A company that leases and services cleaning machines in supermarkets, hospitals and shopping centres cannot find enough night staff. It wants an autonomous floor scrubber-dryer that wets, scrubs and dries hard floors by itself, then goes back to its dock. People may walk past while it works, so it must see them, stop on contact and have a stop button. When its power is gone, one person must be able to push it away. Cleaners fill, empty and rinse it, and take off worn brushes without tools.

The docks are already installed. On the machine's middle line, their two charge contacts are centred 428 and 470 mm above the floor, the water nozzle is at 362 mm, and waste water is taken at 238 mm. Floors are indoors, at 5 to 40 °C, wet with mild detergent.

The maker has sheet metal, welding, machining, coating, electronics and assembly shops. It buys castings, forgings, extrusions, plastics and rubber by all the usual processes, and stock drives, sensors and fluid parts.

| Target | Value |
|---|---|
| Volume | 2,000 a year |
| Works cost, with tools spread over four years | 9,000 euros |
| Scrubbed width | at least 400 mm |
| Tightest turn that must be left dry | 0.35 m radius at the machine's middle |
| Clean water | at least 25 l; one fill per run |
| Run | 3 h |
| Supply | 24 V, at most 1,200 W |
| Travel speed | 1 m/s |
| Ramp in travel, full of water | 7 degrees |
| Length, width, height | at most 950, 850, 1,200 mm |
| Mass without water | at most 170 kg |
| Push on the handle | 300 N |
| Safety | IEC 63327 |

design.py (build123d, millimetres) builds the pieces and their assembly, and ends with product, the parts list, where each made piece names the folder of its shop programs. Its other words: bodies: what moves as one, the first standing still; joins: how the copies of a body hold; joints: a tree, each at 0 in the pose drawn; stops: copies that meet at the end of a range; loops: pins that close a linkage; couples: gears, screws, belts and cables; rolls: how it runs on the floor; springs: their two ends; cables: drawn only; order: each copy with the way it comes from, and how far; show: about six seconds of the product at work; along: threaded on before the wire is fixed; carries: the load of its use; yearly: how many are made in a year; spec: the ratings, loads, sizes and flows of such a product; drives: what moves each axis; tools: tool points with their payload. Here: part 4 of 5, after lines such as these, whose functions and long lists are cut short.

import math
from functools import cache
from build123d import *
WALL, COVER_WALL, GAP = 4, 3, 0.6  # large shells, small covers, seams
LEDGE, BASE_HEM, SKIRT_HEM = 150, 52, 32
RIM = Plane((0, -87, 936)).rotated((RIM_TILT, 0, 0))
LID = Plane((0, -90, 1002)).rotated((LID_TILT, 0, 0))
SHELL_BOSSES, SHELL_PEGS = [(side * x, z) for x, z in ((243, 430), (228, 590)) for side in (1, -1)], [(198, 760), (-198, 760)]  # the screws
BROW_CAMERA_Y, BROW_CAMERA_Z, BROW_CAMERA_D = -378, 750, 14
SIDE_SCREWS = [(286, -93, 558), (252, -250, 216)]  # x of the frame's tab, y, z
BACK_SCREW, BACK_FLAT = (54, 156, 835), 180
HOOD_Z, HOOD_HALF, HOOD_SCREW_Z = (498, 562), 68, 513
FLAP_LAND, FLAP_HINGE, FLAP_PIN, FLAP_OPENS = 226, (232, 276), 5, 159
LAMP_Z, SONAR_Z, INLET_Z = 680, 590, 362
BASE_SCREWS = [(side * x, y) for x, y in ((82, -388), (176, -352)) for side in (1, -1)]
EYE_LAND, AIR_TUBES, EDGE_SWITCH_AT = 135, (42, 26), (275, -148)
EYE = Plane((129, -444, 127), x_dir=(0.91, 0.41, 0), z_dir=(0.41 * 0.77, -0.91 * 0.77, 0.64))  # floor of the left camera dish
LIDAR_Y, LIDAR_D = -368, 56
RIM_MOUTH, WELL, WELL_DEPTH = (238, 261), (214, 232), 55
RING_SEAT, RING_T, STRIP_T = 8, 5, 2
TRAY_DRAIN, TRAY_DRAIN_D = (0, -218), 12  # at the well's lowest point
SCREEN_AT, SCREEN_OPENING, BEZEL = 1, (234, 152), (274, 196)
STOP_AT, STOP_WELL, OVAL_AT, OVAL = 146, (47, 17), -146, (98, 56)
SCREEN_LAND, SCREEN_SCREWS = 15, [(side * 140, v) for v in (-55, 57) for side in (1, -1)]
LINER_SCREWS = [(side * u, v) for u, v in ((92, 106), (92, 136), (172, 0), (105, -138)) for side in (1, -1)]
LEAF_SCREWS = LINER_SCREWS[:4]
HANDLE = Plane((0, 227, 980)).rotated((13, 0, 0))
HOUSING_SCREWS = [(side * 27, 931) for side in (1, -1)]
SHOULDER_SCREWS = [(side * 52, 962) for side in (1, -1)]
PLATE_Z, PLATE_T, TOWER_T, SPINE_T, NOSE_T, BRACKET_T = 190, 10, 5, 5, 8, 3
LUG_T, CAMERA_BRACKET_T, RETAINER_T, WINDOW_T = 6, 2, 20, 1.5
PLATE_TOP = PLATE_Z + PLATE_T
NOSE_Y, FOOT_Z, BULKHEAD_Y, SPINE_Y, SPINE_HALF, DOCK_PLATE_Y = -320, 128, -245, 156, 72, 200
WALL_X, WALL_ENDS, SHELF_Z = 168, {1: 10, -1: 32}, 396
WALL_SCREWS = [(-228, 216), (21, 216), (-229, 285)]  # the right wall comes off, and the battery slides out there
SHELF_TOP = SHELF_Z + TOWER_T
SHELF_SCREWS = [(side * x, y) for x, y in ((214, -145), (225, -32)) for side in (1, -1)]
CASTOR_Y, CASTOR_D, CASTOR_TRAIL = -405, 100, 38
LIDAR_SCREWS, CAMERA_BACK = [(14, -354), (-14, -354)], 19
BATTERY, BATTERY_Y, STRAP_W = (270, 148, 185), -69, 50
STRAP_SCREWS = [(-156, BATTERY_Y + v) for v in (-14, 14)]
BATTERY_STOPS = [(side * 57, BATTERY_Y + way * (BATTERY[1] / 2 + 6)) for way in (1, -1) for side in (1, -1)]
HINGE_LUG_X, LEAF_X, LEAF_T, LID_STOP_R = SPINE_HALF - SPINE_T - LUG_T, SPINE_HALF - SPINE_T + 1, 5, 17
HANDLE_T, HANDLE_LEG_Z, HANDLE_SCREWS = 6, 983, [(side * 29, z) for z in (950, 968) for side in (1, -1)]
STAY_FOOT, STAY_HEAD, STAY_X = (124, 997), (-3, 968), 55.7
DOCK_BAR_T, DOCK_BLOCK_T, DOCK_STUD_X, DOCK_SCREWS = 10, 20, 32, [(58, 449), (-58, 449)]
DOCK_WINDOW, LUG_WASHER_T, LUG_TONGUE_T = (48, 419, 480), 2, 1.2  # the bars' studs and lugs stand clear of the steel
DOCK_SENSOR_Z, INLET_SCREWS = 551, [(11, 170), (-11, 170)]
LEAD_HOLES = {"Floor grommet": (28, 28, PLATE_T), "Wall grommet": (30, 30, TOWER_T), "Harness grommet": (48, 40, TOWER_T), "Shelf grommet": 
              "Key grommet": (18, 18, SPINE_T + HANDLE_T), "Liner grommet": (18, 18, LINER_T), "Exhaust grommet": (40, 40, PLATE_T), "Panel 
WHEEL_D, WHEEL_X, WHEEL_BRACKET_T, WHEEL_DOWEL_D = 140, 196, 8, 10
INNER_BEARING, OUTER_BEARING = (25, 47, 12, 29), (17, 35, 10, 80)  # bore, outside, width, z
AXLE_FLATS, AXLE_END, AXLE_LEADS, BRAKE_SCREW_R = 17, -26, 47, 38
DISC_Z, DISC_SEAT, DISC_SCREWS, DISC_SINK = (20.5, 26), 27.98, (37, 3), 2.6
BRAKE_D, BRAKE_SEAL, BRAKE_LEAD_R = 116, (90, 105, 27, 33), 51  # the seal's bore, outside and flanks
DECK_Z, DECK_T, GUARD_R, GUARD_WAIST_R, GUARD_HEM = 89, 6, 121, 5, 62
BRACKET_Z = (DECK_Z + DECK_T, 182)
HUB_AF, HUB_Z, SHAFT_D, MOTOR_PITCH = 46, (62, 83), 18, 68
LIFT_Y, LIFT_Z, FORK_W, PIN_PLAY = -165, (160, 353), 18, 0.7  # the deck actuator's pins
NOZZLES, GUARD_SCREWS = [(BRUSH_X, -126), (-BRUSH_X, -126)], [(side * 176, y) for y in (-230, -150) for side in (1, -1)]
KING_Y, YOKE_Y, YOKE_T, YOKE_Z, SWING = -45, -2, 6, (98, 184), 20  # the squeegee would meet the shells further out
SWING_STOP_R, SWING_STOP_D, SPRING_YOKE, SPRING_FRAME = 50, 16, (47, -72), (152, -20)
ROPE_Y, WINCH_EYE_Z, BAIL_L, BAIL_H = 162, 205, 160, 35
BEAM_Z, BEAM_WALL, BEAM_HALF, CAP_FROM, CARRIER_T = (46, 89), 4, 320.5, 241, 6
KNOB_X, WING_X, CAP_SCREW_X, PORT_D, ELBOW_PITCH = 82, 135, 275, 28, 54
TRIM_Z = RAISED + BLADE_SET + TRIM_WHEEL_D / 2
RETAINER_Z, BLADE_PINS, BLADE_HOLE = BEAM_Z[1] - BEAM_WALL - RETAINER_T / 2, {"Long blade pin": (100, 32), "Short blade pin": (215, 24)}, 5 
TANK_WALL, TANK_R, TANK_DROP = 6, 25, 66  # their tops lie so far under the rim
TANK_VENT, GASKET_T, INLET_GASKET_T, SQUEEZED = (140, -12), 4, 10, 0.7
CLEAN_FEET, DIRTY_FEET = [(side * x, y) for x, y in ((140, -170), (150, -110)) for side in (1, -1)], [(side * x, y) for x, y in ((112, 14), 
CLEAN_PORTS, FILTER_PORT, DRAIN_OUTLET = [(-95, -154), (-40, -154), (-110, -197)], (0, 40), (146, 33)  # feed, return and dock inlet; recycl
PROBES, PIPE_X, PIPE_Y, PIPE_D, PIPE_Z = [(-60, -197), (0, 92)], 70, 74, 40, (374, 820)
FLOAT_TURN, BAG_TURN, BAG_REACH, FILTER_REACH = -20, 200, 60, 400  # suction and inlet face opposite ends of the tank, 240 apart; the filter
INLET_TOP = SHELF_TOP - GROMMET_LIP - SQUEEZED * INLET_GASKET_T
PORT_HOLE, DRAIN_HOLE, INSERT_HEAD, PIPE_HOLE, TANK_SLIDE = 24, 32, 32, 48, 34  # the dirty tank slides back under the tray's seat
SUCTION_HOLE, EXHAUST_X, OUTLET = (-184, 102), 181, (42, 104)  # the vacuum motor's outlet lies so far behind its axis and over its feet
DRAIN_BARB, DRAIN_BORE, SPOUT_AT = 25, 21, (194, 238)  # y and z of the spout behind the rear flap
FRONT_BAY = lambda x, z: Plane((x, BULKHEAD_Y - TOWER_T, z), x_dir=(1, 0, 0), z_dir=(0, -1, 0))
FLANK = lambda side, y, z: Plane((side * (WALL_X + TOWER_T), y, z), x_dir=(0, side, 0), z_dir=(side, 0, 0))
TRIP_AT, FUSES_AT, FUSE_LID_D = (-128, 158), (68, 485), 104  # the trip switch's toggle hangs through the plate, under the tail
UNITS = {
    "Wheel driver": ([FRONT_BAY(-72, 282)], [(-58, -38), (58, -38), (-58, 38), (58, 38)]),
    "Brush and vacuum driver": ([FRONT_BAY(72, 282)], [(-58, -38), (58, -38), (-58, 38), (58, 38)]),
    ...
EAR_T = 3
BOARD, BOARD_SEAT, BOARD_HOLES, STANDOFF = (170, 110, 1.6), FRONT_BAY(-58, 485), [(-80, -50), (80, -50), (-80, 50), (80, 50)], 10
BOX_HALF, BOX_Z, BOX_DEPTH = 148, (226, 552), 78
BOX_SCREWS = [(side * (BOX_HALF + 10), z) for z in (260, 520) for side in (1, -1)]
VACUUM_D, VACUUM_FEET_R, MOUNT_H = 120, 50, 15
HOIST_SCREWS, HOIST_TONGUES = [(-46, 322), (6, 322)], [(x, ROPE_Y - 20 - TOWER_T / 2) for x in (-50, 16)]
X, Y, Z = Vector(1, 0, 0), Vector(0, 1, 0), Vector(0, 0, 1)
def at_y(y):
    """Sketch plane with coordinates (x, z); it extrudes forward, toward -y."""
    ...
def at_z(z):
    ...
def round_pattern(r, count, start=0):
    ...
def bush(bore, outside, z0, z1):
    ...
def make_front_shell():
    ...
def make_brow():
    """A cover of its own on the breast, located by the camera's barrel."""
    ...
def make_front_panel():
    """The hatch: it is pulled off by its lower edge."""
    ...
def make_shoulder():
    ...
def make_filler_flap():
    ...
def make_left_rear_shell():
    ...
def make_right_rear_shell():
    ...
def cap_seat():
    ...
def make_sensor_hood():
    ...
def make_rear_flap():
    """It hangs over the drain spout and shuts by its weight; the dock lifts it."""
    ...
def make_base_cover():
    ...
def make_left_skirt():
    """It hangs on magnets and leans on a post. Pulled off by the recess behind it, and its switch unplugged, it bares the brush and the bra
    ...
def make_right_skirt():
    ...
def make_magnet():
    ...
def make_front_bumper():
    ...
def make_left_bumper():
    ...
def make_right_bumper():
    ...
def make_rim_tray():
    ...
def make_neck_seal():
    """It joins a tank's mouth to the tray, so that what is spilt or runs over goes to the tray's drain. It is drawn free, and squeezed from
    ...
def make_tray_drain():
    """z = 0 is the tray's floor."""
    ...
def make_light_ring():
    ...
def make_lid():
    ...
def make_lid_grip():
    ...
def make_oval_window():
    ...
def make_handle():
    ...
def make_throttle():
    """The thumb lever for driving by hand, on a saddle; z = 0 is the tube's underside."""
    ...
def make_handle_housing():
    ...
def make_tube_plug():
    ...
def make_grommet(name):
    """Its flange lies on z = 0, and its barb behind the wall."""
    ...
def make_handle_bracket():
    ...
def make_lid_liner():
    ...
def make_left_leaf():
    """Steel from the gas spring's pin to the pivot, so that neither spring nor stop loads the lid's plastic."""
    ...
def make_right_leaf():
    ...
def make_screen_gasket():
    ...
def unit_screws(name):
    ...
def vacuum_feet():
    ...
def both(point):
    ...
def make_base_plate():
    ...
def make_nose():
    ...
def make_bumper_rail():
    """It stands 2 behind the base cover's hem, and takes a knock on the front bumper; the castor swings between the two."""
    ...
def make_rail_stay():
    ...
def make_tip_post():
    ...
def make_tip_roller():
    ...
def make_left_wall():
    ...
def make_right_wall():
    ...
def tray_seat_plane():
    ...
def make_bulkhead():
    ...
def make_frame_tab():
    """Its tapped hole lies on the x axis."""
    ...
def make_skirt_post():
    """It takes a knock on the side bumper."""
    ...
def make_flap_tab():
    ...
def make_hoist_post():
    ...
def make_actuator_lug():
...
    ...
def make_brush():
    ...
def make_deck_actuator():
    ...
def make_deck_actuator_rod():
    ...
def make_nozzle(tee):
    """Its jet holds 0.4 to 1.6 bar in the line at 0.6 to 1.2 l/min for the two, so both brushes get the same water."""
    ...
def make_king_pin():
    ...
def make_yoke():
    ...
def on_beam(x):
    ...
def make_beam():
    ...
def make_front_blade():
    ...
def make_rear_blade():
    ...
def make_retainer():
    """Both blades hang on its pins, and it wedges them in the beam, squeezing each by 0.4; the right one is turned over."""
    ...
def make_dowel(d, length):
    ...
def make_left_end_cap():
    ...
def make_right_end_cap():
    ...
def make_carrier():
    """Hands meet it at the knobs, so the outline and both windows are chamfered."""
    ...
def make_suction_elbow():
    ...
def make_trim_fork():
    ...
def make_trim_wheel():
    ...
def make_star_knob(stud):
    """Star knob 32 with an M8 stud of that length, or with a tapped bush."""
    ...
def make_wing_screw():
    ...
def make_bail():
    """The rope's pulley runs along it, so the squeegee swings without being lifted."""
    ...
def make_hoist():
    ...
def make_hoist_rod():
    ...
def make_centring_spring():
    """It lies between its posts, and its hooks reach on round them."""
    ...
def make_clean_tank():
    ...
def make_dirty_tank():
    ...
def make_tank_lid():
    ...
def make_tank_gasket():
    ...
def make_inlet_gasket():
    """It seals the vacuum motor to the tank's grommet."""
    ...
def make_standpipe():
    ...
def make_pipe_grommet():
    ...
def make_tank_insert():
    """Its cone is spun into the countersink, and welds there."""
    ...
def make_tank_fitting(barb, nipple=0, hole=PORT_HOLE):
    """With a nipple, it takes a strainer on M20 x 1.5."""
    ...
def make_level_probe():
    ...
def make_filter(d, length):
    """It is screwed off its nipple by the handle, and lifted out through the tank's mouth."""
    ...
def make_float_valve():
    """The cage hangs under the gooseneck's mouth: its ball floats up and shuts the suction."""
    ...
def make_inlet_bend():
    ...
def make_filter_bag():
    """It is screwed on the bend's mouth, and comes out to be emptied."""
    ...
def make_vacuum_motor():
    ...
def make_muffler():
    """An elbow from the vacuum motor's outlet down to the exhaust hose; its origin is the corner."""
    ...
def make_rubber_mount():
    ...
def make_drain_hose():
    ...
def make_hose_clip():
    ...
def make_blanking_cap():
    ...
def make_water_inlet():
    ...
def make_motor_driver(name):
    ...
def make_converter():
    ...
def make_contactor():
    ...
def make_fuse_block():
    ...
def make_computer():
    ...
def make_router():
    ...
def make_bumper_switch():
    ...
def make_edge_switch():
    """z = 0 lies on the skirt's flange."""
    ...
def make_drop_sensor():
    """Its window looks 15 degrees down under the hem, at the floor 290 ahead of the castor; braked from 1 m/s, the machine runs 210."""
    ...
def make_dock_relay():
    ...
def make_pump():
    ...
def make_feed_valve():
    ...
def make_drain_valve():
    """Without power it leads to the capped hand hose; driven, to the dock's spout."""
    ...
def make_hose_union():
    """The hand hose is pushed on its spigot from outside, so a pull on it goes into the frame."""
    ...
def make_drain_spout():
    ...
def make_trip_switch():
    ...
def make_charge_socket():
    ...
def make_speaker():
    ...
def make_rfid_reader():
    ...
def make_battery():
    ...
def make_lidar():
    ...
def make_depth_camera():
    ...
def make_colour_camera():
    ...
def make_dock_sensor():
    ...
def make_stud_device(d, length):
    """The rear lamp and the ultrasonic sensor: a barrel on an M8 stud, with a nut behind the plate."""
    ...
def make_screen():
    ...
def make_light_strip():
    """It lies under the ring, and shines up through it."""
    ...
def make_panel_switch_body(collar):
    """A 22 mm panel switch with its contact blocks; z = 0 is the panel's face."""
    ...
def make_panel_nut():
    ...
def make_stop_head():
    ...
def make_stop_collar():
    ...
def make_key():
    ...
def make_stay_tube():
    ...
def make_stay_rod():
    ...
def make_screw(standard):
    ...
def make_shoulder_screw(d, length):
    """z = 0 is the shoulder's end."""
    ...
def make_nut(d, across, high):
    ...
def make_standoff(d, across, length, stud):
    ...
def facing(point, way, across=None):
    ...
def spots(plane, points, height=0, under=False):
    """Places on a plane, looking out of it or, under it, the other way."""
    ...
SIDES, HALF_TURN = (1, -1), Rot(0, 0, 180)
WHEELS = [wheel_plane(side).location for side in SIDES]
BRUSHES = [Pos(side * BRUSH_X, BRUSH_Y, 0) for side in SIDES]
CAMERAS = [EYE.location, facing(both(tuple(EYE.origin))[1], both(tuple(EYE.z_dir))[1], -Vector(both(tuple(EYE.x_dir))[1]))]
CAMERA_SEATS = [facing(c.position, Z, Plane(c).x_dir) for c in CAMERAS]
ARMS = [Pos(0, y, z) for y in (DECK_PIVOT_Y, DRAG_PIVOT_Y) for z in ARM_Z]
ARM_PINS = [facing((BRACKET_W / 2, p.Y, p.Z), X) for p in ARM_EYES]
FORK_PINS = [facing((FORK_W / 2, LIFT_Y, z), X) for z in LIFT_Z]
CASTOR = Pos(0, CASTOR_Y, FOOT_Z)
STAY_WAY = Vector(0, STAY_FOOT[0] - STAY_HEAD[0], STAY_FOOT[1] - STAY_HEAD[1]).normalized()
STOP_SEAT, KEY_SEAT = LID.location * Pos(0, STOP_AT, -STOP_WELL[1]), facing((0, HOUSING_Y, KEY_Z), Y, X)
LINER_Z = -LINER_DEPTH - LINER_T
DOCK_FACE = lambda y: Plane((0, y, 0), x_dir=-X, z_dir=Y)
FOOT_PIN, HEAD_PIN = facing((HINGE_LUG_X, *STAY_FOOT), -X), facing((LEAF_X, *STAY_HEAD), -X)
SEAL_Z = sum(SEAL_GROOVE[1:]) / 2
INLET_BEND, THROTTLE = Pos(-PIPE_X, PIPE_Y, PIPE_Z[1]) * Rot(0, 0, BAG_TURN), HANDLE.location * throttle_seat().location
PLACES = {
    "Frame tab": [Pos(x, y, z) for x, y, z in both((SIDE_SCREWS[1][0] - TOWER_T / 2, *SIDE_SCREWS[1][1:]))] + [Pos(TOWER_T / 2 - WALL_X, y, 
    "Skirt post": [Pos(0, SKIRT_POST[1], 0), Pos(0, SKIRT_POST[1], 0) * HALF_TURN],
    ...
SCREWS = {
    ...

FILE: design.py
    "Disc screw, thread lock": ("ISO7380 M4x8", [p for side in SIDES for p in spots(wheel_plane(side), round_pattern(*DISC_SCREWS), DISC_Z[0] + DISC_SINK, True)]),
    "Guard screw, nylon patch": ("ISO7380 M4x8", spots(at_z(DECK_Z - 2.5), GUARD_SCREWS, under=True)),
    "Brush motor screw, thread lock": ("ISO4762 M6x14", spots(at_z(DECK_Z + DECK_T + 8), brush_motor_screws())),
    "Hub screw, thread lock": ("ISO4762 M6x16", [brush * Pos(0, 0, HUB_Z[0] - 2) * Rot(180, 0, 0) for brush in BRUSHES]),
    "King pin screw, thread lock": ("ISO4762 M8x16", spots(at_z(YOKE_Z[0] - 4.8), [(0, KING_Y)], under=True)),
    "Elbow screw": ("ISO7380 M5x16", spots(at_z(BEAM_Z[1] + 6), both((ELBOW_PITCH / 2, on_beam(0)[1])))),
    "End cap screw": ("ISO7380 M5x20", spots(at_z(BEAM_Z[1] + 2.5), both(on_beam(CAP_SCREW_X)))),
    "Bail screw, thread lock": ("ISO7380 M5x16", spots(at_z(BEAM_Z[1]), both((BAIL_L / 2, ROPE_Y)), under=True)),
    "Hoist screw, thread lock": ("ISO7380 M5x16", spots(at_y(ROPE_Y - 20 - TOWER_T), HOIST_SCREWS)),
    "Strap screw": ("ISO7380 M6x12", spots(at_z(PLATE_TOP + BRACKET_T), STRAP_SCREWS)),
    "Battery stop": ("ISO4762 M6x10", spots(at_z(PLATE_TOP), BATTERY_STOPS)),
    "Wall screw, thread lock": ("ISO7380 M5x10", [FLANK(-1, y, z).location for y, z in WALL_SCREWS]),
    "Mount screw, thread lock": ("ISO7380 M5x16", spots(at_z(PLATE_Z), vacuum_feet(), under=True)),
    "Shelf screw": ("ISO7380 M5x10", spots(at_z(SHELF_TOP), SHELF_SCREWS)),
    "Tank screw": ("ISO7380 M8x16", spots(at_z(SHELF_Z), CLEAN_FEET + DIRTY_FEET, under=True)),
    "Inlet screw": ("ISO7380 M5x16", spots(at_z(SHELF_TOP), INLET_SCREWS)),
    "Bar screw": ("ISO4762 M4x25", [place * Pos(0, 0, 0.8) for place in PLACES["Bar washer"][:2]]),
    "Lug screw": ("ISO4762 M4x30", [place * Pos(0, 0, 0.8) for place in PLACES["Bar washer"][2:]]),
    "Insulator screw": ("ISO7380 M5x25", spots(DOCK_FACE(DOCK_PLATE_Y + DOCK_BLOCK_T), DOCK_SCREWS)),
    "Dock sensor screw": ("ISO7380 M4x12", spots(at_y(DOCK_PLATE_Y - TOWER_T), both((11, DOCK_SENSOR_Z)))),
    "Hood screw": ("ISO7380 M4x8", spots(DOCK_FACE(DOCK_PLATE_Y + 3), [(0, HOOD_SCREW_Z)])),
    "Board screw": ("ISO4762 M3x6", spots(BOARD_SEAT, BOARD_HOLES, STANDOFF + BOARD[2])),
    "Box screw": ("ISO7380 M4x8", spots(at_y(BULKHEAD_Y - TOWER_T - 2.5), BOX_SCREWS)),
    "Lidar screw": ("ISO4762 M4x14", spots(at_z(FOOT_Z), LIDAR_SCREWS, under=True)),
    "Camera screw": ("ISO4762 M3x6", [p for c in CAMERAS for p in spots(Plane(c), both((18, 0)), -CAMERA_BACK - 2, True)]),
    "Camera bracket screw": ("TAPPING 4.2x13", [p for c in CAMERA_SEATS for p in spots(Plane(c), both((16, 45)), EYE_LAND - EYE.origin.Z - 2, True)]),
    "Base cover screw": ("ISO7380 M5x20", spots(at_z(LEDGE - 3), BASE_SCREWS)),
    "Front shell screw": ("TAPPING 4.2x16", spots(DOCK_FACE(BULKHEAD_Y), SHELL_BOSSES)),
    "Side screw": ("ISO7380 M5x8", [facing((side * (x + 3), y, z), X * side) for x, y, z in SIDE_SCREWS for side in SIDES]),
    "Back screw": ("ISO7380 M5x10", spots(DOCK_FACE(BACK_FLAT), both(BACK_SCREW[::2]))),
    "Shoulder screw": ("ISO7380 M5x8", spots(DOCK_FACE(SPINE_Y + 3), SHOULDER_SCREWS)),
    "Handle screw, thread lock": ("ISO7380 M6x12", spots(at_y(SPINE_Y - SPINE_T), HANDLE_SCREWS)),
    "Housing screw": ("ISO7380 M4x8", spots(DOCK_FACE(SPINE_Y + HANDLE_T + 3), HOUSING_SCREWS)),
    "Throttle screw": ("TAPPING 4.2x9.5", [THROTTLE * Pos(0, 0, 4)]),
    "Tray screw": ("ISO7380 M5x10", [place * Pos(0, 0, 1) for place in PLACES["Tray washer"]]),
    "Screen screw": ("TAPPING 4.2x13", spots(LID, SCREEN_SCREWS, -SCREEN_LAND - 2, True)),
    "Liner screw": ("TAPPING 4.2x13", spots(LID, LINER_SCREWS[len(LEAF_SCREWS):], LINER_Z, True)),
    "Leaf screw": ("TAPPING 4.2x16", spots(LID, LEAF_SCREWS, LINER_Z - LEAF_T, True)),
    "Unit screw, thread lock": ("ISO7380 M4x8", [p.location * Pos(0, 0, EAR_T) for name in UNITS for p in unit_screws(name)]),
}


def screws(name):
    standard, places = SCREWS[name]
    return [place * make_screw(standard) for place in places]


if __name__ == "__main__":
    assembly = Compound(children=[
        # chassis
        make_base_plate(),  # Base plate-1
        make_nose(),  # Nose-1
        make_left_wall(),  # Left wall-1
        make_right_wall(),  # Right wall-1
        make_bulkhead(),  # Bulkhead-1
        *[place * make_frame_tab() for place in PLACES["Frame tab"]],  # Frame tab
        *[place * make_skirt_post() for place in PLACES["Skirt post"]],  # Skirt post
        *[place * make_flap_tab() for place in PLACES["Flap tab"]],  # Flap tab
        *[place * make_dowel(FLAP_PIN, 10) for place in PLACES["Flap pin"]],  # Flap pin
        *[place * make_bumper_rail() for place in PLACES["Bumper rail"]],  # Bumper rail
        *[place * make_rail_stay() for place in PLACES["Rail stay"]],  # Rail stay
        *[place * make_tip_post() for place in PLACES["Tip post"]],  # Tip post
        *[place * make_tip_roller() for place in PLACES["Tip roller"]],  # Tip roller
        *[place * make_shoulder_screw(8, 20) for place in PLACES["Tip roller"]],  # Roller pin
        make_hoist_post(),  # Hoist post-1
        make_actuator_lug(),  # Actuator lug-1
        Pos(0, KING_Y, 0) * make_king_pin(),  # King pin-1
        *[place * make_arm_bracket() for place in PLACES["Arm bracket"]],  # Arm bracket
        make_shelf(),  # Shelf-1
        make_spine(),  # Spine-1
        tray_seat_plane().location * make_tray_seat(),  # Tray seat-1
        *[place * make_hinge_lug() for place in PLACES["Hinge lug"]],  # Hinge lug

        *[place * make_dowel(8, 12) for place in PLACES["Lid stop"]],  # Lid stop
        *[place * make_grommet("Floor grommet") for place in PLACES["Floor grommet"]],  # Floor grommet
        *[place * make_grommet("Wall grommet") for place in PLACES["Wall grommet"]],  # Wall grommet
        *[place * make_grommet("Harness grommet") for place in PLACES["Harness grommet"]],  # Harness grommet
        *[place * make_grommet("Shelf grommet") for place in PLACES["Shelf grommet"]],  # Shelf grommet
        *[place * make_grommet("Exhaust grommet") for place in PLACES["Exhaust grommet"]],  # Exhaust grommet
        # wheels
        *[place * make_wheel_bracket() for place in PLACES["Wheel bracket"]],  # Wheel bracket
        *[place * make_dowel(WHEEL_DOWEL_D, 16) for place in PLACES["Wheel dowel"]],  # Wheel dowel
        *[place * make_axle() for place in WHEELS],  # Axle
        *[place * make_nut(20, 30, 10) for place in PLACES["Axle nut"]],  # Axle nut
        *[place * make_stator() for place in WHEELS],  # Wheel stator
        *[place * make_rotor() for place in WHEELS],  # Wheel rotor
        *[place * make_encoder_reader() for place in WHEELS],  # Encoder reader
        *[place * make_encoder_ring() for place in WHEELS],  # Encoder ring
        *[place * make_brake_coil() for place in WHEELS],  # Brake coil
        *[place * make_brake_disc() for place in WHEELS],  # Brake disc
        *[place * make_brake_lever() for place in PLACES["Brake lever"]],  # Brake lever
        *[place * make_shaft_seal(*BRAKE_SEAL) for place in WHEELS],  # Brake seal
        *[place * Pos(0, 0, INNER_BEARING[3]) * make_bearing_ring(INNER_BEARING, True) for place in WHEELS],  # Drum bearing inner ring
        *[place * Pos(0, 0, INNER_BEARING[3]) * make_bearing_ring(INNER_BEARING, False) for place in WHEELS],  # Drum bearing outer ring
        *[place * Pos(0, 0, OUTER_BEARING[3]) * make_bearing_ring(OUTER_BEARING, True) for place in WHEELS],  # Cover bearing inner ring
        *[place * Pos(0, 0, OUTER_BEARING[3]) * make_bearing_ring(OUTER_BEARING, False) for place in WHEELS],  # Cover bearing outer ring
        *[place * make_shaft_seal(25, 40, 21.5, 28.5) for place in WHEELS],  # Shaft seal
        *[place * Pos(0, 0, SEAL_Z) * make_cover_seal() for place in WHEELS],  # Cover seal
        *[place * Pos(0, 0, AXLE_END) * make_lead_seal() for place in WHEELS],  # Lead seal
        *[place * make_drum() for place in WHEELS],  # Drum
        *[place * make_wheel_cover() for place in WHEELS],  # Wheel cover
        *[place * make_tyre() for place in WHEELS],  # Tyre
        CASTOR * make_castor_plate(),  # Castor plate-1
        CASTOR * make_castor_fork(),  # Castor fork-1
        facing((0, CASTOR_Y + CASTOR_TRAIL, CASTOR_D / 2), X) * make_castor_wheel(),  # Castor wheel-1
        # lifts
        *[place * make_lift_arm() for place in ARMS],  # Lift arm
        *[place * make_flanged_bush(8, 10, 5.5, 15, 1) for place in PLACES["Arm bush"]],  # Arm bush
        *[place * make_arm_pin() for place in ARM_PINS],  # Arm pin
        *[place * make_fork_pin() for place in FORK_PINS],  # Fork pin
        *[place * make_clip() for place in PLACES["Pin clip"]],  # Pin clip
        Pos(0, LIFT_Y, 0) * make_deck_actuator(),  # Deck actuator-1
        Pos(0, LIFT_Y, 0) * make_deck_actuator_rod(),  # Deck actuator rod-1
        Pos(0, ROPE_Y, 0) * make_hoist(),  # Squeegee actuator-1
        Pos(0, ROPE_Y, 0) * make_hoist_rod(),  # Squeegee actuator rod-1
        # brush deck
        make_deck_plate(),  # Deck plate-1
        make_deck_lug(),  # Deck lug-1
        Pos(0, LIFT_Y, BRACKET_Z[0]) * make_load_spring(),  # Load spring-1
        facing((0, LIFT_Y, DECK_Z), -Z) * make_set_screw(8, 25),  # Spring guide-1
        make_splash_guard(),  # Splash guard-1
        *[place * make_brush_motor() for place in BRUSHES],  # Brush motor
        *[place * make_brush_shaft() for place in BRUSHES],  # Brush shaft
        *[place * make_brush_hub() for place in BRUSHES],  # Brush hub
        *[place * make_thrust_plate() for place in BRUSHES],  # Thrust plate
        *[place * bush(6.6, 22, 0, 2) for place in PLACES["Hub washer"]],  # Hub washer
        *[place * make_brush() for place in BRUSHES],  # Brush
        Pos(*NOZZLES[0], DECK_Z + DECK_T) * make_nozzle(True),  # Left nozzle-1
        Pos(*NOZZLES[1], DECK_Z + DECK_T) * make_nozzle(False),  # Right nozzle-1
        # squeegee
        make_yoke(),  # Yoke-1
        *[place * make_flanged_bush(20, 23, 16.5, 30, 1.5) for place in PLACES["Yoke bush"]],  # Yoke bush
        Pos(0, KING_Y, YOKE_Z[0] - 4.8) * bush(9, 28, 0, 3),  # King pin washer-1
        Pos(0, KING_Y - SWING_STOP_R, PLATE_TOP - 26) * make_dowel(SWING_STOP_D, 24),  # Swing stop-1
        *[place * make_shoulder_screw(8, 16) for place in PLACES["Spring post"]],  # Spring post
        *[place * make_centring_spring() for place in PLACES["Centring spring"]],  # Centring spring
        make_carrier(),  # Carrier-1
        Pos(0, ROPE_Y, BEAM_Z[1] + CARRIER_T) * make_bail(),  # Bail-1
        make_beam(),  # Squeegee beam-1
        make_front_blade(),  # Front blade-1
        make_rear_blade(),  # Rear blade-1
        *[place * make_retainer() for place in PLACES["Retainer"]],  # Retainer
        *[place * make_dowel(4, BLADE_PINS["Long blade pin"][1]) for place in PLACES["Long blade pin"]],  # Long blade pin
        *[place * make_dowel(4, BLADE_PINS["Short blade pin"][1]) for place in PLACES["Short blade pin"]],  # Short blade pin
        make_left_end_cap(),  # Left end cap-1
        make_right_end_cap(),  # Right end cap-1
        Pos(*on_beam(0), BEAM_Z[1]) * make_suction_elbow(),  # Suction elbow-1
        *[place * make_star_knob(30) for place in PLACES["Squeegee knob"]],  # Squeegee knob
        *[place * make_wing_screw() for place in PLACES["Wing screw"]],  # Wing screw
        *[place * make_trim_fork() for place in PLACES["Trim fork"]],  # Trim fork
        *[place * make_trim_wheel() for place in PLACES["Trim wheel"]],  # Trim wheel
        *[place * make_nut(8, 13, 4) for place in PLACES["Trim nut"]],  # Trim nut
        *[place * make_star_knob(0) for place in PLACES["Trim knob"]],  # Trim knob
        # water and air
        make_clean_tank(),  # Clean tank-1
        make_dirty_tank(),  # Dirty tank-1
        *[place * make_tank_lid() for place in PLACES["Tank lid"]],  # Tank lid
        *[place * make_tank_gasket() for place in PLACES["Tank lid"]],  # Tank gasket
        *[place * make_tank_insert() for place in PLACES["Tank insert"]],  # Tank insert
        *[place * make_tank_fitting(12) for place in PLACES["Tank fitting"]],  # Tank fitting
        *[place * make_tank_fitting(12, 12) for place in PLACES["Strainer fitting"]],  # Strainer fitting
        Pos(*DRAIN_OUTLET, SHELF_TOP) * make_tank_fitting(DRAIN_BARB, hole=DRAIN_HOLE),  # Drain fitting-1
        *[place * make_level_probe() for place in PLACES["Level probe"]],  # Level probe
        *[place * make_filter(28, 110) for place in PLACES["Mesh filter"]],  # Mesh filter
        *[place * make_pipe_grommet() for place in PLACES["Pipe grommet"]],  # Pipe grommet
        *[place * make_standpipe() for place in PLACES["Standpipe"]],  # Standpipe
        Pos(PIPE_X, PIPE_Y, PIPE_Z[1]) * Rot(0, 0, FLOAT_TURN) * make_float_valve(),  # Float valve-1
        INLET_BEND * make_inlet_bend(),  # Inlet bend-1
        INLET_BEND * Pos(BAG_REACH, 0, -18) * make_filter_bag(),  # Filter bag-1
        Pos(PIPE_X, PIPE_Y, 0) * make_vacuum_motor(),  # Vacuum motor-1
        Pos(PIPE_X, PIPE_Y, INLET_TOP - (1 - SQUEEZED) * INLET_GASKET_T / 2) * make_inlet_gasket(),  # Inlet gasket-1
        Pos(EXHAUST_X, PIPE_Y + OUTLET[0], PLATE_TOP + MOUNT_H + OUTLET[1]) * make_muffler(),  # Muffler-1
        *[place * make_rubber_mount() for place in PLACES["Rubber mount"]],  # Rubber mount
        *[place * make_pump() for place in PLACES["Pump"]],  # Pump
        *[place * make_feed_valve() for place in PLACES["Feed valve"]],  # Feed valve
        *[place * make_drain_valve() for place in PLACES["Drain valve"]],  # Drain valve
        *[place * make_hose_union() for place in PLACES["Hose union"]],  # Hose union
        *[place * make_drain_spout() for place in PLACES["Drain spout"]],  # Drain spout
        *[place * make_filter(50, 125) for place in PLACES["Filter"]],  # Filter
        make_water_inlet(),  # Water inlet-1
        make_drain_hose(),  # Drain hose-1
        *[place * make_hose_clip() for place in PLACES["Hose clip"]],  # Hose clip
        cap_seat().location * make_blanking_cap(),  # Blanking cap-1
        # electrics
        Pos(0, BATTERY_Y, PLATE_TOP) * make_battery(),  # Battery-1
        Pos(0, BATTERY_Y, PLATE_TOP + BATTERY[2] - 0.5) * make_battery_pad(),  # Battery pad-1
        make_battery_strap(),  # Battery strap-1
        BOARD_SEAT.location * Pos(0, 0, STANDOFF) * make_control_board(),  # Control board-1
        *[place * make_standoff(3, 5.5, STANDOFF, 6) for place in PLACES["Board standoff"]],  # Board standoff
        make_electronics_cover(),  # Electronics cover-1
        FRONT_BAY(*FUSES_AT).location * Pos(0, 0, BOX_DEPTH) * make_fuse_lid(),  # Fuse lid-1
        *[place * make_motor_driver("Wheel driver") for place in PLACES["Wheel driver"]],  # Wheel driver
        *[place * make_motor_driver("Brush and vacuum driver") for place in PLACES["Brush and vacuum driver"]],  # Brush and vacuum driver
        *[place * make_converter() for place in PLACES["Converter"]],  # Converter
        *[place * make_contactor() for place in PLACES["Contactor"]],  # Contactor
        *[place * make_fuse_block() for place in PLACES["Fuse block"]],  # Fuse block
        *[place * make_computer() for place in PLACES["Computer"]],  # Computer
        *[place * make_router() for place in PLACES["Router"]],  # Router
        *[place * make_bumper_switch() for place in PLACES["Bumper switch"]],  # Bumper switch
        *[place * make_edge_switch() for place in PLACES["Edge switch"]],  # Edge switch
        *[place * make_drop_sensor() for place in PLACES["Drop sensor"]],  # Drop sensor
        *[place * make_dock_relay() for place in PLACES["Dock relay"]],  # Dock relay
        *[place * make_trip_switch() for place in PLACES["Trip switch"]],  # Trip switch
        *[place * make_charge_socket() for place in PLACES["Charge socket"]],  # Charge socket
        *[place * make_speaker() for place in PLACES["Speaker"]],  # Speaker
        *[place * make_rfid_reader() for place in PLACES["RFID reader"]],  # RFID reader
        Pos(0, LIDAR_Y, FOOT_Z + NOSE_T) * make_lidar(),  # Lidar-1
        *[place * make_depth_camera() for place in CAMERAS],  # Depth camera
        *[place * make_camera_bracket() for place in CAMERA_SEATS],  # Camera bracket
        facing((0, BROW_CAMERA_Y, BROW_CAMERA_Z), -Y) * make_colour_camera(),  # Colour camera-1
        make_dock_insulator(),  # Dock insulator-1
        *[place * make_dock_bar() for place in PLACES["Dock bar"]],  # Dock bar
        *[place * bush(4.3, 7, 0, DOCK_BLOCK_T) for place in PLACES["Bar sleeve"]],  # Bar sleeve
        *[place * bush(4.3, 9, 0, 0.8) for place in PLACES["Bar washer"]],  # Bar washer
        *[place * bush(4.3, 9, 0, LUG_WASHER_T) for place in PLACES["Lug washer"]],  # Lug washer
        *[place * make_bar_lug() for place in PLACES["Bar lug"]],  # Bar lug
        facing((0, DOCK_PLATE_Y, DOCK_SENSOR_Z), Y, X) * make_dock_sensor(),  # Dock sensor-1
        facing((0, DOCK_PLATE_Y, LAMP_Z), Y) * make_stud_device(16, 15),  # Rear lamp-1
        facing((0, DOCK_PLATE_Y, SONAR_Z), Y) * make_stud_device(22, 22),  # Ultrasonic sensor-1
        *[place * make_nut(8, 13, 4) for place in PLACES["Stud nut"]],  # Stud nut
        # skin
        make_front_shell(),  # Front shell-1
        make_brow(),  # Brow-1
        make_front_panel(),  # Front panel-1
        *[place * make_grommet("Panel grommet") for place in PLACES["Panel grommet"]],  # Panel grommet
        make_shoulder(),  # Shoulder-1
        make_filler_flap(),  # Filler flap-1
        make_left_rear_shell(),  # Left rear shell-1
        make_right_rear_shell(),  # Right rear shell-1
        *[place * make_standoff(5, 8, BACK_FLAT - WALL - SPINE_Y, 6) for place in PLACES["Shell standoff"]],  # Shell standoff
        make_sensor_hood(),  # Sensor hood-1
        make_rear_flap(),  # Rear flap-1
        make_base_cover(),  # Base cover-1
        make_left_skirt(),  # Left skirt-1
        make_right_skirt(),  # Right skirt-1
        *[place * make_magnet() for place in PLACES["Skirt magnet"]],  # Skirt magnet
        make_front_bumper(),  # Front bumper-1
        make_left_bumper(),  # Left bumper-1
        make_right_bumper(),  # Right bumper-1
        RIM.location * make_rim_tray(),  # Rim tray-1
        *[place * make_neck_seal() for place in PLACES["Neck seal"]],  # Neck seal
        RIM.location * Pos(*TRAY_DRAIN, -WELL_DEPTH) * make_tray_drain(),  # Tray drain-1
        *[place * bush(5.7, 10, 0, 1) for place in PLACES["Tray washer"]],  # Tray washer
        RIM.location * Pos(0, 0, STRIP_T - RING_SEAT) * make_light_ring(),  # Light ring-1
        RIM.location * Pos(0, 0, -RING_SEAT) * make_light_strip(),  # Light strip-1
        HANDLE.location * make_handle(),  # Handle-1
        *[place * make_tube_plug() for place in PLACES["Tube plug"]],  # Tube plug
        THROTTLE * make_throttle(),  # Throttle-1
        make_handle_bracket(),  # Handle bracket-1
        *[place * make_grommet("Key grommet") for place in PLACES["Key grommet"]],  # Key grommet
        make_handle_housing(),  # Handle housing-1
        KEY_SEAT * make_panel_switch_body(5),  # Key switch-1
        KEY_SEAT * make_key(),  # Key-1
        # lid
        LID.location * make_lid(),  # Lid-1
        LID.location * make_lid_grip(),  # Lid grip-1
        LID.location * Pos(0, OVAL_AT, -WINDOW_T) * make_oval_window(),  # Oval window-1
        LID.location * Pos(0, SCREEN_AT, 0) * make_screen(),  # Screen-1
        LID.location * Pos(0, SCREEN_AT, -1.25) * make_screen_gasket(),  # Screen gasket-1
        LID.location * Pos(0, 0, LINER_Z) * make_lid_liner(),  # Lid liner-1
        *[place * make_grommet("Liner grommet") for place in PLACES["Liner grommet"]],  # Liner grommet
        LID.location * make_left_leaf(),  # Left leaf-1
        LID.location * make_right_leaf(),  # Right leaf-1
        STOP_SEAT * make_panel_switch_body(12),  # Stop button-1
        STOP_SEAT * make_stop_head(),  # Stop button head-1
        LID.location * Pos(0, STOP_AT, 0) * make_stop_collar(),  # Stop collar-1
        *[place * make_panel_nut() for place in PLACES["Switch nut"]],  # Switch nut
        *[place * make_shoulder_screw(8, 12) for place in PLACES["Lid pivot"]],  # Lid pivot
        FOOT_PIN * make_shoulder_screw(6, 10),  # Foot pin-1
        FOOT_PIN * bush(6.2, 10, 0, 2),  # Foot spacer-1
        HEAD_PIN * make_shoulder_screw(6, 16),  # Head pin-1
        HEAD_PIN * bush(6.2, 10, 0, 9),  # Head spacer-1
        facing((STAY_X, *STAY_HEAD), X, STAY_WAY) * make_stay_tube(),  # Gas spring-1
        facing((STAY_X, *STAY_FOOT), X, STAY_WAY) * make_stay_rod(),  # Gas spring rod-1
        # screws
        *[screw for screw in screws("Castor screw, thread lock")],  # Castor screw, thread lock
        *[screw for screw in screws("Wheel bracket screw, thread lock")],  # Wheel bracket screw, thread lock
        *[screw for screw in screws("Brake screw, thread lock")],  # Brake screw, thread lock
        *[screw for screw in screws("Wheel cover screw, thread lock")],  # Wheel cover screw, thread lock
        *[screw for screw in screws("Disc screw, thread lock")],  # Disc screw, thread lock
        *[screw for screw in screws("Guard screw, nylon patch")],  # Guard screw, nylon patch
        *[screw for screw in screws("Brush motor screw, thread lock")],  # Brush motor screw, thread lock
        *[screw for screw in screws("Hub screw, thread lock")],  # Hub screw, thread lock
        *[screw for screw in screws("King pin screw, thread lock")],  # King pin screw, thread lock
        *[screw for screw in screws("Elbow screw")],  # Elbow screw
        *[screw for screw in screws("End cap screw")],  # End cap screw
        *[screw for screw in screws("Bail screw, thread lock")],  # Bail screw, thread lock
        *[screw for screw in screws("Hoist screw, thread lock")],  # Hoist screw, thread lock
        *[screw for screw in screws("Strap screw")],  # Strap screw
        *[screw for screw in screws("Battery stop")],  # Battery stop
        *[screw for screw in screws("Wall screw, thread lock")],  # Wall screw, thread lock
        *[screw for screw in screws("Mount screw, thread lock")],  # Mount screw, thread lock
        *[screw for screw in screws("Shelf screw")],  # Shelf screw
        *[screw for screw in screws("Tank screw")],  # Tank screw
        *[screw for screw in screws("Inlet screw")],  # Inlet screw
        *[screw for screw in screws("Bar screw")],  # Bar screw
        *[screw for screw in screws("Lug screw")],  # Lug screw
        *[screw for screw in screws("Insulator screw")],  # Insulator screw
        *[screw for screw in screws("Dock sensor screw")],  # Dock sensor screw
        *[screw for screw in screws("Hood screw")],  # Hood screw
        *[screw for screw in screws("Board screw")],  # Board screw
        *[screw for screw in screws("Box screw")],  # Box screw
        *[screw for screw in screws("Lidar screw")],  # Lidar screw
        *[screw for screw in screws("Camera screw")],  # Camera screw
        *[screw for screw in screws("Camera bracket screw")],  # Camera bracket screw
        *[screw for screw in screws("Base cover screw")],  # Base cover screw
        *[screw for screw in screws("Front shell screw")],  # Front shell screw
        *[screw for screw in screws("Side screw")],  # Side screw
        *[screw for screw in screws("Back screw")],  # Back screw
        *[screw for screw in screws("Shoulder screw")],  # Shoulder screw
        *[screw for screw in screws("Handle screw, thread lock")],  # Handle screw, thread lock
        *[screw for screw in screws("Housing screw")],  # Housing screw
        *[screw for screw in screws("Throttle screw")],  # Throttle screw
        *[screw for screw in screws("Tray screw")],  # Tray screw
        *[screw for screw in screws("Screen screw")],  # Screen screw
        *[screw for screw in screws("Liner screw")],  # Liner screw
        *[screw for screw in screws("Leaf screw")],  # Leaf screw
        *[screw for screw in screws("Unit screw, thread lock")],  # Unit screw, thread lock
    ])


# ================================================================ the product
ORANGE, DARK, BLACK, FRAME, RED = "#f5a000 paint", "#3a3b3e plastic", "black plastic", "black paint", "#c8202a plastic"
STEEL, STAINLESS, ALUMINIUM = "mild steel S235", "stainless steel 304", "aluminium 6061-T6"
MADE = {
    (STEEL, FRAME): ["Base plate", "Nose", "Left wall", "Right wall", "Bulkhead", "Frame tab", "Skirt post", "Flap tab", "Hoist post", "Actuator lug", "Arm bracket", "Shelf", "Spine", "Tray seat", "Hinge lug",
                     "Bumper rail", "Rail stay", "Tip post", "Wheel bracket", "Lift arm", "Deck plate", "Deck lug", "Yoke", "Carrier", "Battery strap", "Camera bracket", "Handle", "Handle bracket", "Left leaf", "Right leaf"],
    ("alloy steel 42CrMo4", "zinc steel"): ["Axle"],
    (STEEL, "zinc steel"): ["Drum"],
    ("stainless steel 303", "stainless steel"): ["Fork pin"],
    (STAINLESS, "stainless steel"): ["King pin", "Arm pin", "Centring spring", "Load spring"],
    (ALUMINIUM, "aluminium"): ["Wheel cover", "Brush hub"],
    ("aluminium 5052-H32", "aluminium"): ["Lid liner", "Thrust plate"],
    ("aluminium A380", "aluminium"): ["Squeegee beam"],
    ("copper", "nickel"): ["Dock bar"],
    ("ABS", ORANGE): ["Front shell", "Brow", "Front panel", "Shoulder", "Rim tray"],
    ("ABS", DARK): ["Left rear shell", "Right rear shell", "Base cover", "Left skirt", "Right skirt", "Lid", "Filler flap", "Rear flap", "Sensor hood", "Handle housing"],
    ("ABS", BLACK): ["Lid grip", "Left end cap", "Right end cap", "Splash guard", "Tank lid"],
    ("PC-ABS V0", "grey plastic"): ["Electronics cover"],
    ("acetal (POM)", BLACK): ["Retainer", "Dock insulator"],
    ("acrylic", "#f0401c plastic"): ["Light ring"],
    ("acrylic", "#8d8b92 plastic"): ["Oval window"],
    ("HDPE", "white plastic"): ["Clean tank"],
    ("HDPE", "grey plastic"): ["Dirty tank"],
    ("PVC", "grey plastic"): ["Standpipe"],
    ("TPU", "#77787a plastic"): ["Tyre"],
    ("rubber NR", RED): ["Front blade", "Rear blade"],
    ("foam", "black rubber"): ["Battery pad", "Screen gasket", "Tank gasket", "Neck seal", "Inlet gasket"],
    ("FR4", "green plastic"): ["Control board"],
}


def xyz(vector):
    return [round(v, 4) for v in vector]


def bought(name, finish, grams, *threads, **words):
    return {"bought": name, "finish": finish, "grams": grams, **({"threads": list(threads)} if threads else {}), **words}


def thread(d, start, way, length, male=False):
    pitch = {3: 0.5, 4: 0.7, 5: 0.8, 6: 1, 8: 1.25, 10: 1, 20: 1.5, 22: 1.5, 45: 3}[d]
    return {"male": male, "d": d, "pitch": pitch, "from": xyz(start), "to": xyz(Vector(start) + way * length)}


def stud(d, length, z=0):
    return thread(d, (0, 0, z), -Z, length, male=True)


HUB_MOTOR = "frameless outer-rotor brushless motor 116 x 38, 24 V 150 W, 10.5 N m, with Hall sensors"
ENCODER, BRAKE = "magnetic ring encoder 68 mm, 4096 counts", "enclosed spring-applied brake 24 V 13 W, 22 N m, with splined hub and latching hand release"
CASTOR_NAME, GAS_SPRING = "plate castor, swivelling, wheel 100 x 32 polyurethane, height 128, 150 kg", "gas spring 150 N, 15 mm tube, 60 stroke, 185 between its eyes"
BRUSH_DRIVE = "brushless geared motor 24 V 150 W, 11:1, 270 rpm, 5.3 N m, IP65, with Hall sensors"
DECK_LIFT, HOIST = [f"self-locking linear actuator 24 V 2 A, {n} N, stroke 50, with Hall encoder and end switches" for n in (750, 300)]
STOP_NAME, KEY_NAME = "emergency stop button with knurled 40 mm mushroom, M22, latching, 2 NC", "key switch M22, off and on, with detent, 2 NO"
TRIM_CASTOR, BUMPER = "guide wheel 40 x 18, polyurethane, in a rigid fork with stem M8 x 40", "pneumatic safety edge 13 x 19, EPDM"
BOUGHT = {
    "Axle nut": {"bought": "ISO4035 M20x1.5"},  # set with thread lock; the axle's flats take the torque
    "Wheel stator": bought(HUB_MOTOR, "copper", 1740),
    "Wheel rotor": bought(HUB_MOTOR, "nickel", 335),
    "Encoder reader": bought(ENCODER, BLACK, 6),
    "Encoder ring": bought(ENCODER, BLACK, 20),
    "Brake coil": bought(BRAKE, "zinc steel", 1500, *[thread(5, (u, v, 0), Z, 12) for u, v in round_pattern(BRAKE_SCREW_R, 3, 90)]),
    "Brake disc": bought(BRAKE, "steel", 150),
    "Brake lever": bought(BRAKE, "zinc steel", 50),
    "Brake seal": bought("radial lip seal 90 x 105 x 6, NBR", "black rubber", 18, material="rubber NBR"),
    "Wheel dowel": {"bought": f"ISO2338 {WHEEL_DOWEL_D}x16"},
    "Flap pin": {"bought": f"ISO2338 {FLAP_PIN}x10"},
    "Tip roller": bought("roller 40 x 18, plain bore 8, polyamide", BLACK, 24, material="PA6"),
    "Roller pin": bought("shoulder screw 8 x 20, M6 x 6, A2, with thread lock", "stainless steel", 14, stud(6, 6)),
    "Drum bearing inner ring": {"bought": "BEARING 6005"},
    "Drum bearing outer ring": {"bought": "BEARING 6005"},
    "Cover bearing inner ring": {"bought": "BEARING 6003"},
    "Cover bearing outer ring": {"bought": "BEARING 6003"},
    "Shaft seal": bought("radial lip seal 25 x 40 x 7, DIN 3760, NBR", "black rubber", 9, material="rubber NBR"),
    "Cover seal": {"bought": "ORING 112x2"},
    "Lead seal": bought("sealing plug for a 6 mm cable in a 9 mm bore, EPDM", "black rubber", 1, material="rubber EPDM"),
    "Castor plate": bought(CASTOR_NAME, "zinc steel", 295),
    "Castor fork": bought(CASTOR_NAME, "zinc steel", 304),
    "Castor wheel": bought(CASTOR_NAME, "grey rubber", 198),
    "Arm bush": bought("flanged plain bush 8 x 10 x 5.5, flange 15, plastic", "grey plastic", 0.4),
    "Yoke bush": bought("flanged plain bush 20 x 23 x 16.5, flange 30, plastic", "grey plastic", 3),
    "Pin clip": {"bought": "DIN6799 7"},
    "Deck actuator": bought(DECK_LIFT, "aluminium", 850),
    "Deck actuator rod": bought(DECK_LIFT, "aluminium", 150),
    "Squeegee actuator": bought(HOIST, "aluminium", 620, *[thread(5, (x, -20, z), Y, 12) for x, z in HOIST_SCREWS]),
    "Squeegee actuator rod": bought(HOIST, "stainless steel", 90),
    "Brush motor": bought(BRUSH_DRIVE, "black paint", 3900),
    "Brush shaft": bought(BRUSH_DRIVE, "stainless steel", 150, thread(6, (0, 0, HUB_Z[0] + 0.5), Z, 17)),
    "Hub washer": bought("large washer 6.6 x 22 x 2, ISO 7094, A2", "stainless steel", 5),
    "King pin washer": bought("large washer 9 x 28 x 3, ISO 7094, A2", "stainless steel", 13),
    "Brush": bought("disc brush 229 mm, polypropylene bristles, hexagon drive 46 with spring clip", "#2c2d30 plastic", 750, material="PP"),
    "Left nozzle": bought("push-in tee 8 mm with a 1 mm jet, M10 x 1, nickel-plated brass", "nickel", 30, stud(10, 6)),
    "Right nozzle": bought("push-in elbow 8 mm with a 1 mm jet, M10 x 1, nickel-plated brass", "nickel", 22, stud(10, 6)),
    "Spring guide": {"bought": "ISO4026 M8x25"},  # with a nylon patch; it bears no load
    "Swing stop": {"bought": "ISO2338 16x24"},
    "Lid stop": {"bought": "ISO2338 8x12"},
    "Spring post": bought("shoulder screw 8 x 16, M6 x 6, A2, with thread lock", "stainless steel", 12, stud(6, 6)),
    "Lid pivot": bought("shoulder screw 8 x 12, M6 x 6, A2, with thread lock", "blackened steel", 11, stud(6, 6)),
    "Foot pin": bought("shoulder screw 6 x 10, M5 x 6, A2, with thread lock", "stainless steel", 6, stud(5, 6)),
    "Head pin": bought("shoulder screw 6 x 16, M5 x 6, A2, with thread lock", "stainless steel", 7, stud(5, 6)),

    "Foot spacer": bought("nylon spacer 6.2 x 10 x 2", "white plastic", 0.1),
    "Head spacer": bought("nylon spacer 6.2 x 10 x 9", "white plastic", 0.5),
    "Bail": bought("bow handle 160 x 35, 8 mm, tapped M5, A2", "stainless steel", 80, *[thread(5, (x, 0, 0), Z, 12) for x in (BAIL_L / 2, -BAIL_L / 2)]),
    "Skirt magnet": {"bought": "MAGNET 15x3"},
    "Suction elbow": bought("flanged hose elbow 28 mm for 40 mm cuff, with gasket", BLACK, 45, material="PP"),
    "Squeegee knob": bought("star knob 32, stud M8 x 30", "#f2c200 plastic", 26, stud(8, 30)),
    "Wing screw": bought("wing screw M6 x 20, plastic head", "#f2c200 plastic", 9, stud(6, 20)),
    **{name: {"bought": f"ISO2338 4x{length}"} for name, (_, length) in BLADE_PINS.items()},
    "Trim fork": bought(TRIM_CASTOR, "stainless steel", 55, stud(8, 40, TRIM_Z + 67)),
    "Trim wheel": bought(TRIM_CASTOR, "grey rubber", 22),
    "Trim nut": {"bought": "ISO4035 M8"},
    "Trim knob": bought("star knob 32, tapped M8", BLACK, 16, thread(8, (0, 0, 0), Z, 12)),
    "Tank insert": bought("spin-weld boss 24 mm with a conical head 32, blind M8 bush, HDPE", "white plastic", 13, thread(8, (0, 0, 0), Z, 15), material="HDPE"),
    "Tank fitting": bought("spin-weld push-in fitting for 8 mm tube, HDPE", "white plastic", 7, material="HDPE"),
    "Strainer fitting": bought("spin-weld push-in fitting for 8 mm tube, with nipple M20 x 1.5, HDPE", "white plastic", 9, stud(20, 12, TANK_WALL + 13), material="HDPE"),
    "Drain fitting": bought("spin-weld hose barb 25 mm, HDPE", "white plastic", 10, material="HDPE"),
    "Level probe": bought("reed-chain level sensor 380 mm, 5 V, spin-weld base, HDPE", "white plastic", 60, material="HDPE"),
    "Mesh filter": bought("suction strainer 28 x 110, 100 mesh, M20 x 1.5, with a T-handle, stainless", "stainless steel", 110, thread(20, (0, 0, 0), Z, 13)),
    "Pipe grommet": bought("pipe-to-tank seal 40 mm, EPDM", "black rubber", 14, material="rubber EPDM"),
    "Float valve": bought("float shut-off cage with ball on a return bend, cement socket 40 mm, PVC", "white plastic", 120, material="PVC"),
    "Inlet bend": bought("return bend, cement socket 40 mm and thread M45 x 3, PVC", "white plastic", 90, thread(45, (BAG_REACH, 0, -18), -Z, 12, male=True), material="PVC"),
    "Filter bag": bought("filter bag 50 x 190 on a screw collar M45 x 3, polypropylene", "white plastic", 40, thread(45, (0, 0, 0), -Z, 14), material="PP"),
    "Vacuum motor": bought("brushless bypass vacuum motor 24 V 400 W, 18 kPa, 120 mm", "aluminium", 2300, *[thread(5, (u, v, PLATE_TOP + MOUNT_H), Z, 8) for u, v in round_pattern(VACUUM_FEET_R, 3)]),
    "Muffler": bought("push-on exhaust muffler elbow 32 mm, EPDM lined with foam", "black rubber", 50, material="rubber EPDM"),
    "Rubber mount": bought("rubber buffer 16 x 15, M5 stud and M5 bush", "black rubber", 9, stud(5, 7, MOUNT_H + 7), thread(5, (0, 0, 0), Z, 8)),
    "Pump": bought("diaphragm pump 24 V 30 W, 3 l/min, 4 bar, with suppressor", BLACK, 620),
    "Feed valve": bought("solenoid valve 24 V 6 W, normally closed, for 8 mm tube", BLACK, 130),
    "Drain valve": bought("motorised three-way ball valve DN25 with hose tails 25, 24 V 5 W, self-returning", "grey plastic", 420),
    "Hose union": bought("wall-mounted hose elbow, tails 25 mm, polypropylene", "grey plastic", 45, material="PP"),
    "Drain spout": bought("outlet elbow 32 mm on a foot, hose tail 25, polypropylene", "grey plastic", 35, material="PP"),
    "Tray drain": bought("drain elbow, cement spigot 12 mm, hose tail 9, ABS", BLACK, 4, material="ABS"),
    "Tray washer": bought("bonded seal M5, 5.7 x 10 x 1, nitrile", "stainless steel", 0.4),
    "Filter": bought("pleated filter cartridge 5 inch, M20 x 1.5, with a T-handle, polypropylene", "white plastic", 120, thread(20, (0, 0, 0), Z, 13), material="PP"),
    "Water inlet": bought("docking water coupling with check valve, 12 mm", BLACK, 90, *[thread(5, (x, y, SHELF_Z), -Z, 12) for x, y in INLET_SCREWS]),
    "Drain hose": bought("corrugated drain hose 38 mm with cuff and cap", "#1c1d1f plastic", 210, material="TPE"),
    "Hose clip": bought("push-in pipe clip 38 mm, nylon", BLACK, 4, material="PA6"),
    "Blanking cap": bought("hole plug 22 mm, head 42", BLACK, 7, material="PA6"),
    "Battery": bought("LiFePO4 battery 24 V 60 Ah, 80 A, 120 A for 10 s, with protection board, thermistor, CAN, key input and a switched, fused charge port", "#2f4f7a paint", 15000),
    "Board standoff": bought("hexagon standoff M3 x 10, male-female, brass", "brass", 2, stud(3, 6), thread(3, (0, 0, STANDOFF), -Z, 7)),
    "Shell standoff": bought("hexagon standoff M5 x 20, male-female, steel", "zinc steel", 7, stud(5, 6), thread(5, (0, 0, 20), -Z, 14)),
    "Wheel driver": bought("two-axis servo driver 24 V, 2 x 15 A, 30 A peak, CAN, with brake outputs", "aluminium", 520),
    "Brush and vacuum driver": bought("three-channel brushless driver 24 V, 2 x 12 A and 25 A, CAN", "aluminium", 560),
    "Converter": bought("DC-DC converter 24 V to 12 V, 120 W", "aluminium", 170),
    "Contactor": bought("DC contactor 100 A, coil 24 V 4 W", BLACK, 220),
    "Fuse block": bought("fuse block 150 A with two buses and a negative bar: MIDI fuses 40 A and 50 A, four blade fuses", BLACK, 260),
    "Fuse lid": bought("blanking grommet for a 104 mm hole in a 2.5 mm wall, EPDM", "black rubber", 28, material="rubber EPDM"),
    "Dock relay": bought("changeover power relay 40 A, coil 24 V 2 W", BLACK, 45),
    "Drop sensor": bought("time-of-flight floor sensor 5 V, switching output, IP67", BLACK, 20),
    "Edge switch": bought("air-wave pressure switch, normally closed, IP65, with socket and adhesive pad", "grey plastic", 20),
    "Throttle": bought("Hall thumb throttle 5 V, with saddle for a 28 mm tube", BLACK, 45),
    "Computer": bought("fanless navigation computer 12 V 45 W", "black paint", 1600),
    "Router": bought("4G and Wi-Fi router 12 V 5 W", "grey paint", 190),
    "Bumper switch": bought("air-wave pressure switch, normally closed", "grey plastic", 60),
    "Trip switch": bought("circuit breaker 80 A, 48 V DC", BLACK, 80),
    "Charge socket": bought("charging socket 50 A, two poles, with cover", BLACK, 90),
    "Speaker": bought("loudspeaker 50 mm, 8 ohm 5 W, on its bracket", BLACK, 110),
    "RFID reader": bought("UHF RFID reader 12 V 2 W, RS-485", "grey plastic", 120),
    "Lidar": bought("2D lidar scanner 12 V 4 W, 270 degrees, 25 m, Ethernet", "#3a1418 plastic", 250, *[thread(4, (x, y - LIDAR_Y, 0), Z, 8) for x, y in LIDAR_SCREWS]),
    "Depth camera": bought("stereo depth camera, USB 5 V 2 W", "#8e9094 plastic", 60, *[thread(3, (u, 0, -CAMERA_BACK), Z, 7) for u in (-18, 18)]),
    "Colour camera": bought("colour camera, M12 lens, USB 5 V 1 W", BLACK, 18),
    "Bar sleeve": bought("spacer sleeve 4.3 x 7 x 20, brass", "brass", 4),
    "Bar washer": {"bought": "ISO7089 M4"},
    "Lug washer": bought("spacer washer 4.3 x 9 x 2, brass", "brass", 1),
    "Bar lug": bought("ring cable lug M4 for 6 mm2, DIN 46234, tinned copper", "nickel", 2),
    "Stud nut": {"bought": "ISO4035 M8"},
    "Dock sensor": bought("infrared docking sensor 5 V", BLACK, 12, *[thread(4, (u, 0, 0), Z, 9) for u in (-11, 11)]),
    "Rear lamp": bought("LED lamp 16 mm, 24 V 2 W, hollow stud M8", "white plastic", 10, stud(8, 12)),
    "Ultrasonic sensor": bought("ultrasonic sensor 22 mm, 5 V, hollow stud M8", BLACK, 16, stud(8, 12)),
    "Front bumper": bought(BUMPER + ", 700 long", "black rubber", 110, material="rubber EPDM"),
    "Left bumper": bought(BUMPER + ", 280 long, left", "black rubber", 45, material="rubber EPDM"),
    "Right bumper": bought(BUMPER + ", 280 long, right", "black rubber", 45, material="rubber EPDM"),
    "Light strip": bought("top-emitting, side-bending RGB LED strip 24 V 9 W, sealed", "white plastic", 35),
    "Tube plug": bought("domed tube plug 28 x 2", DARK, 8, material="TPE"),
    **{name: bought(f"cable grommet for a hole {length} x {width} in a {t} mm wall, EPDM", "black rubber", round(length * t / 60 + 1), material="rubber EPDM") for name, (length, width, t) in LEAD_HOLES.items()},
    "Screen": bought("touch panel computer 10.1 inch, 12 V 12 W", "#b4b7c6 plastic", 720),
    "Key switch": bought(KEY_NAME, "chrome", 45, stud(22, 14)),
    "Key": bought(KEY_NAME, "nickel", 12),
    "Stop button": bought(STOP_NAME, "chrome", 45, stud(22, 14)),
    "Stop button head": bought(STOP_NAME, "#d8222a plastic", 14),
    "Stop collar": bought("yellow legend ring 68 mm for a stop button, self-adhesive", "#f2d21c plastic", 2),
    "Switch nut": bought("ring nut M22 x 1.5", BLACK, 3, thread(22, (0, 0, 0), -Z, 6)),
    "Gas spring": bought(GAS_SPRING, "black paint", 53),
    "Gas spring rod": bought(GAS_SPRING, "chrome", 27),
    **{name: {"bought": standard} for name, (standard, _) in SCREWS.items()},
    **{name: {"bought": SCREWS[name][0], "finish": "blackened steel"} for name in ("Side screw", "Back screw", "Hood screw", "Housing screw", "End cap screw")},
}


def copies(name, *numbers):
    """These copies of a piece, or all that have a place."""
    return [f"{name}-{n}" for n in numbers or range(1, len(SCREWS[name][1] if name in SCREWS else PLACES[name]) + 1)]


def first(*names, n=1):
    return [f"{name}-{n}" for name in names]


def span(start, count):
    return range(start, start + count)


def joined(how, host, *others):
    return [[other, host, how] for other in others]


def put(way, travel, *names):
    return {"put": list(names), "from": xyz(Vector(way).normalized()), "travel": travel}


def group(name, start, *steps):
    return {"group": name, "steps": [{"put": [start]}, *[s for step in steps for s in (step if isinstance(step, list) else [step])]]}


def fit(name, *numbers, travel=30, back=False):
    """Steps that bring these copies in along their own axes."""
    places, ways = SCREWS[name][1] if name in SCREWS else PLACES[name], {}
    for n in numbers or span(1, len(places)):
        ways.setdefault(tuple(xyz(Plane(places[n - 1]).z_dir * (-1 if back else 1))), []).append(f"{name}-{n}")
    return [put(way, travel, *names) for way, names in ways.items()]


def units(*names):
    """Steps that screw these bought units to the frame."""
    owners = [name for name in UNITS for _ in unit_screws(name)]
    return [s for name in names for s in fit(name, travel=25) + fit("Unit screw, thread lock", *[k + 1 for k, owner in enumerate(owners) if owner == name], travel=12)]


def pin_steps(*numbers):
    return [put(X, 85, *copies("Arm pin", *numbers)), put(CLIP_WAY, 14, *copies("Pin clip", *numbers))]


def wheel_body(n):
    return first("Drum", "Tyre", "Wheel cover", "Wheel rotor", "Encoder ring", "Brake disc", "Shaft seal", "Cover seal", "Drum bearing outer ring", "Cover bearing outer ring", n=n) + copies("Wheel cover screw, thread lock", *span(8 * n - 7, 8)) + copies("Disc screw, thread lock", *span(3 * n - 2, 3))


def wheel_joins(n):
    drum, axle, cover, stator = first("Drum", "Axle", "Wheel cover", "Wheel stator", n=n)
    return (joined("overmould", drum, f"Tyre-{n}") + joined("glue", drum, *first("Wheel rotor", "Encoder ring", n=n)) + joined("glue", stator, f"Encoder reader-{n}")
            + joined("press", drum, *first("Shaft seal", "Drum bearing outer ring", n=n)) + joined("press", cover, f"Cover bearing outer ring-{n}")
            + joined("press", f"Brake coil-{n}", f"Brake seal-{n}") + joined("press", f"Wheel bracket-{n}", *copies("Wheel dowel", 2 * n - 1, 2 * n))
            + joined("press", axle, stator, *first("Drum bearing inner ring", "Cover bearing inner ring", "Lead seal", n=n)))


def wheel_steps(n):
    out, one = X * SIDES[n - 1], lambda *names: first(*names, n=n)
    return [group(f"axle {n}", f"Axle-{n}", put(out, 45, *one("Wheel stator")), put(-out, 12, *one("Encoder reader"))),
            group(f"cover {n}", f"Wheel cover-{n}", put(-out, 15, *one("Cover bearing inner ring", "Cover bearing outer ring")), put(-out, 12, *one("Cover seal"))),
            group(f"hub {n}", f"Drum-{n}", put(out, 60, *one("Tyre")), put(out, 65, *one("Drum bearing inner ring", "Drum bearing outer ring")), put(out, 55, *one("Encoder ring", "Wheel rotor")),
                  put(out, 125, f"@axle {n}"), put(out, 20, f"@cover {n}"), fit("Wheel cover screw, thread lock", *span(8 * n - 7, 8)),
                  put(-out, 60, *one("Shaft seal", "Brake disc")), fit("Disc screw, thread lock", *span(3 * n - 2, 3))),
            group(f"wheel {n}", f"Wheel bracket-{n}", fit("Wheel dowel", 2 * n - 1, 2 * n, travel=12), put(out, 25, *one("Brake coil", "Brake lever")), fit("Brake screw, thread lock", *span(3 * n - 2, 3)),
                  put(out, 12, *one("Brake seal")), put(out, 60, f"@hub {n}"), put(-out, 25, *one("Axle nut")), put(-out, 15, *one("Lead seal"))),
            put(-Z, 200, f"@wheel {n}")]


def arm_body(n):
    return [f"Lift arm-{n}", *copies("Arm bush", *span(4 * n - 3, 4))]


def arm_group(n):
    return group(f"arm {n}", f"Lift arm-{n}", fit("Arm bush", *span(4 * n - 3, 4), travel=8))


def pinned(*numbers):
    return copies("Arm pin", *numbers) + copies("Pin clip", *numbers)


def hinge(name, on, moves, at, axis, **words):
    return {"name": name, "type": "hinge", "on": on, "moves": moves, "at": xyz(at), "axis": xyz(axis), **words}


def slide(name, on, moves, at, axis, **words):
    return {**hinge(name, on, moves, at, axis, **words), "type": "slide"}


def loop(a, b, at):
    return {"between": [a, b], "at": xyz(at), "axis": [1, 0, 0]}


CLIP_WAY = -Plane(ARM_PINS[0]).x_dir
STAY_AT = [(STAY_X, *p) for p in (STAY_FOOT, STAY_HEAD)]
TANK_PARTS = {"Clean tank-1": copies("Tank insert", 1, 2, 3, 4) + copies("Strainer fitting", 1, 2) + first("Tank fitting", "Level probe"),
              "Dirty tank-1": copies("Tank insert", 5, 6, 7, 8) + ["Strainer fitting-3", "Drain fitting-1", "Level probe-2"]}
GROMMETS = {"Base plate-1": copies("Floor grommet") + ["Exhaust grommet-1"], "Left wall-1": copies("Wall grommet", 1, 2), "Bulkhead-1": copies("Wall grommet", 3, 4) + copies("Harness grommet"), "Front shell-1": copies("Panel grommet"),
            "Spine-1": copies("Wall grommet", 5, 6, 7) + ["Key grommet-1"], "Shelf-1": ["Shelf grommet-1"], "Lid liner-1": ["Liner grommet-1"], "Electronics cover-1": ["Fuse lid-1"]}
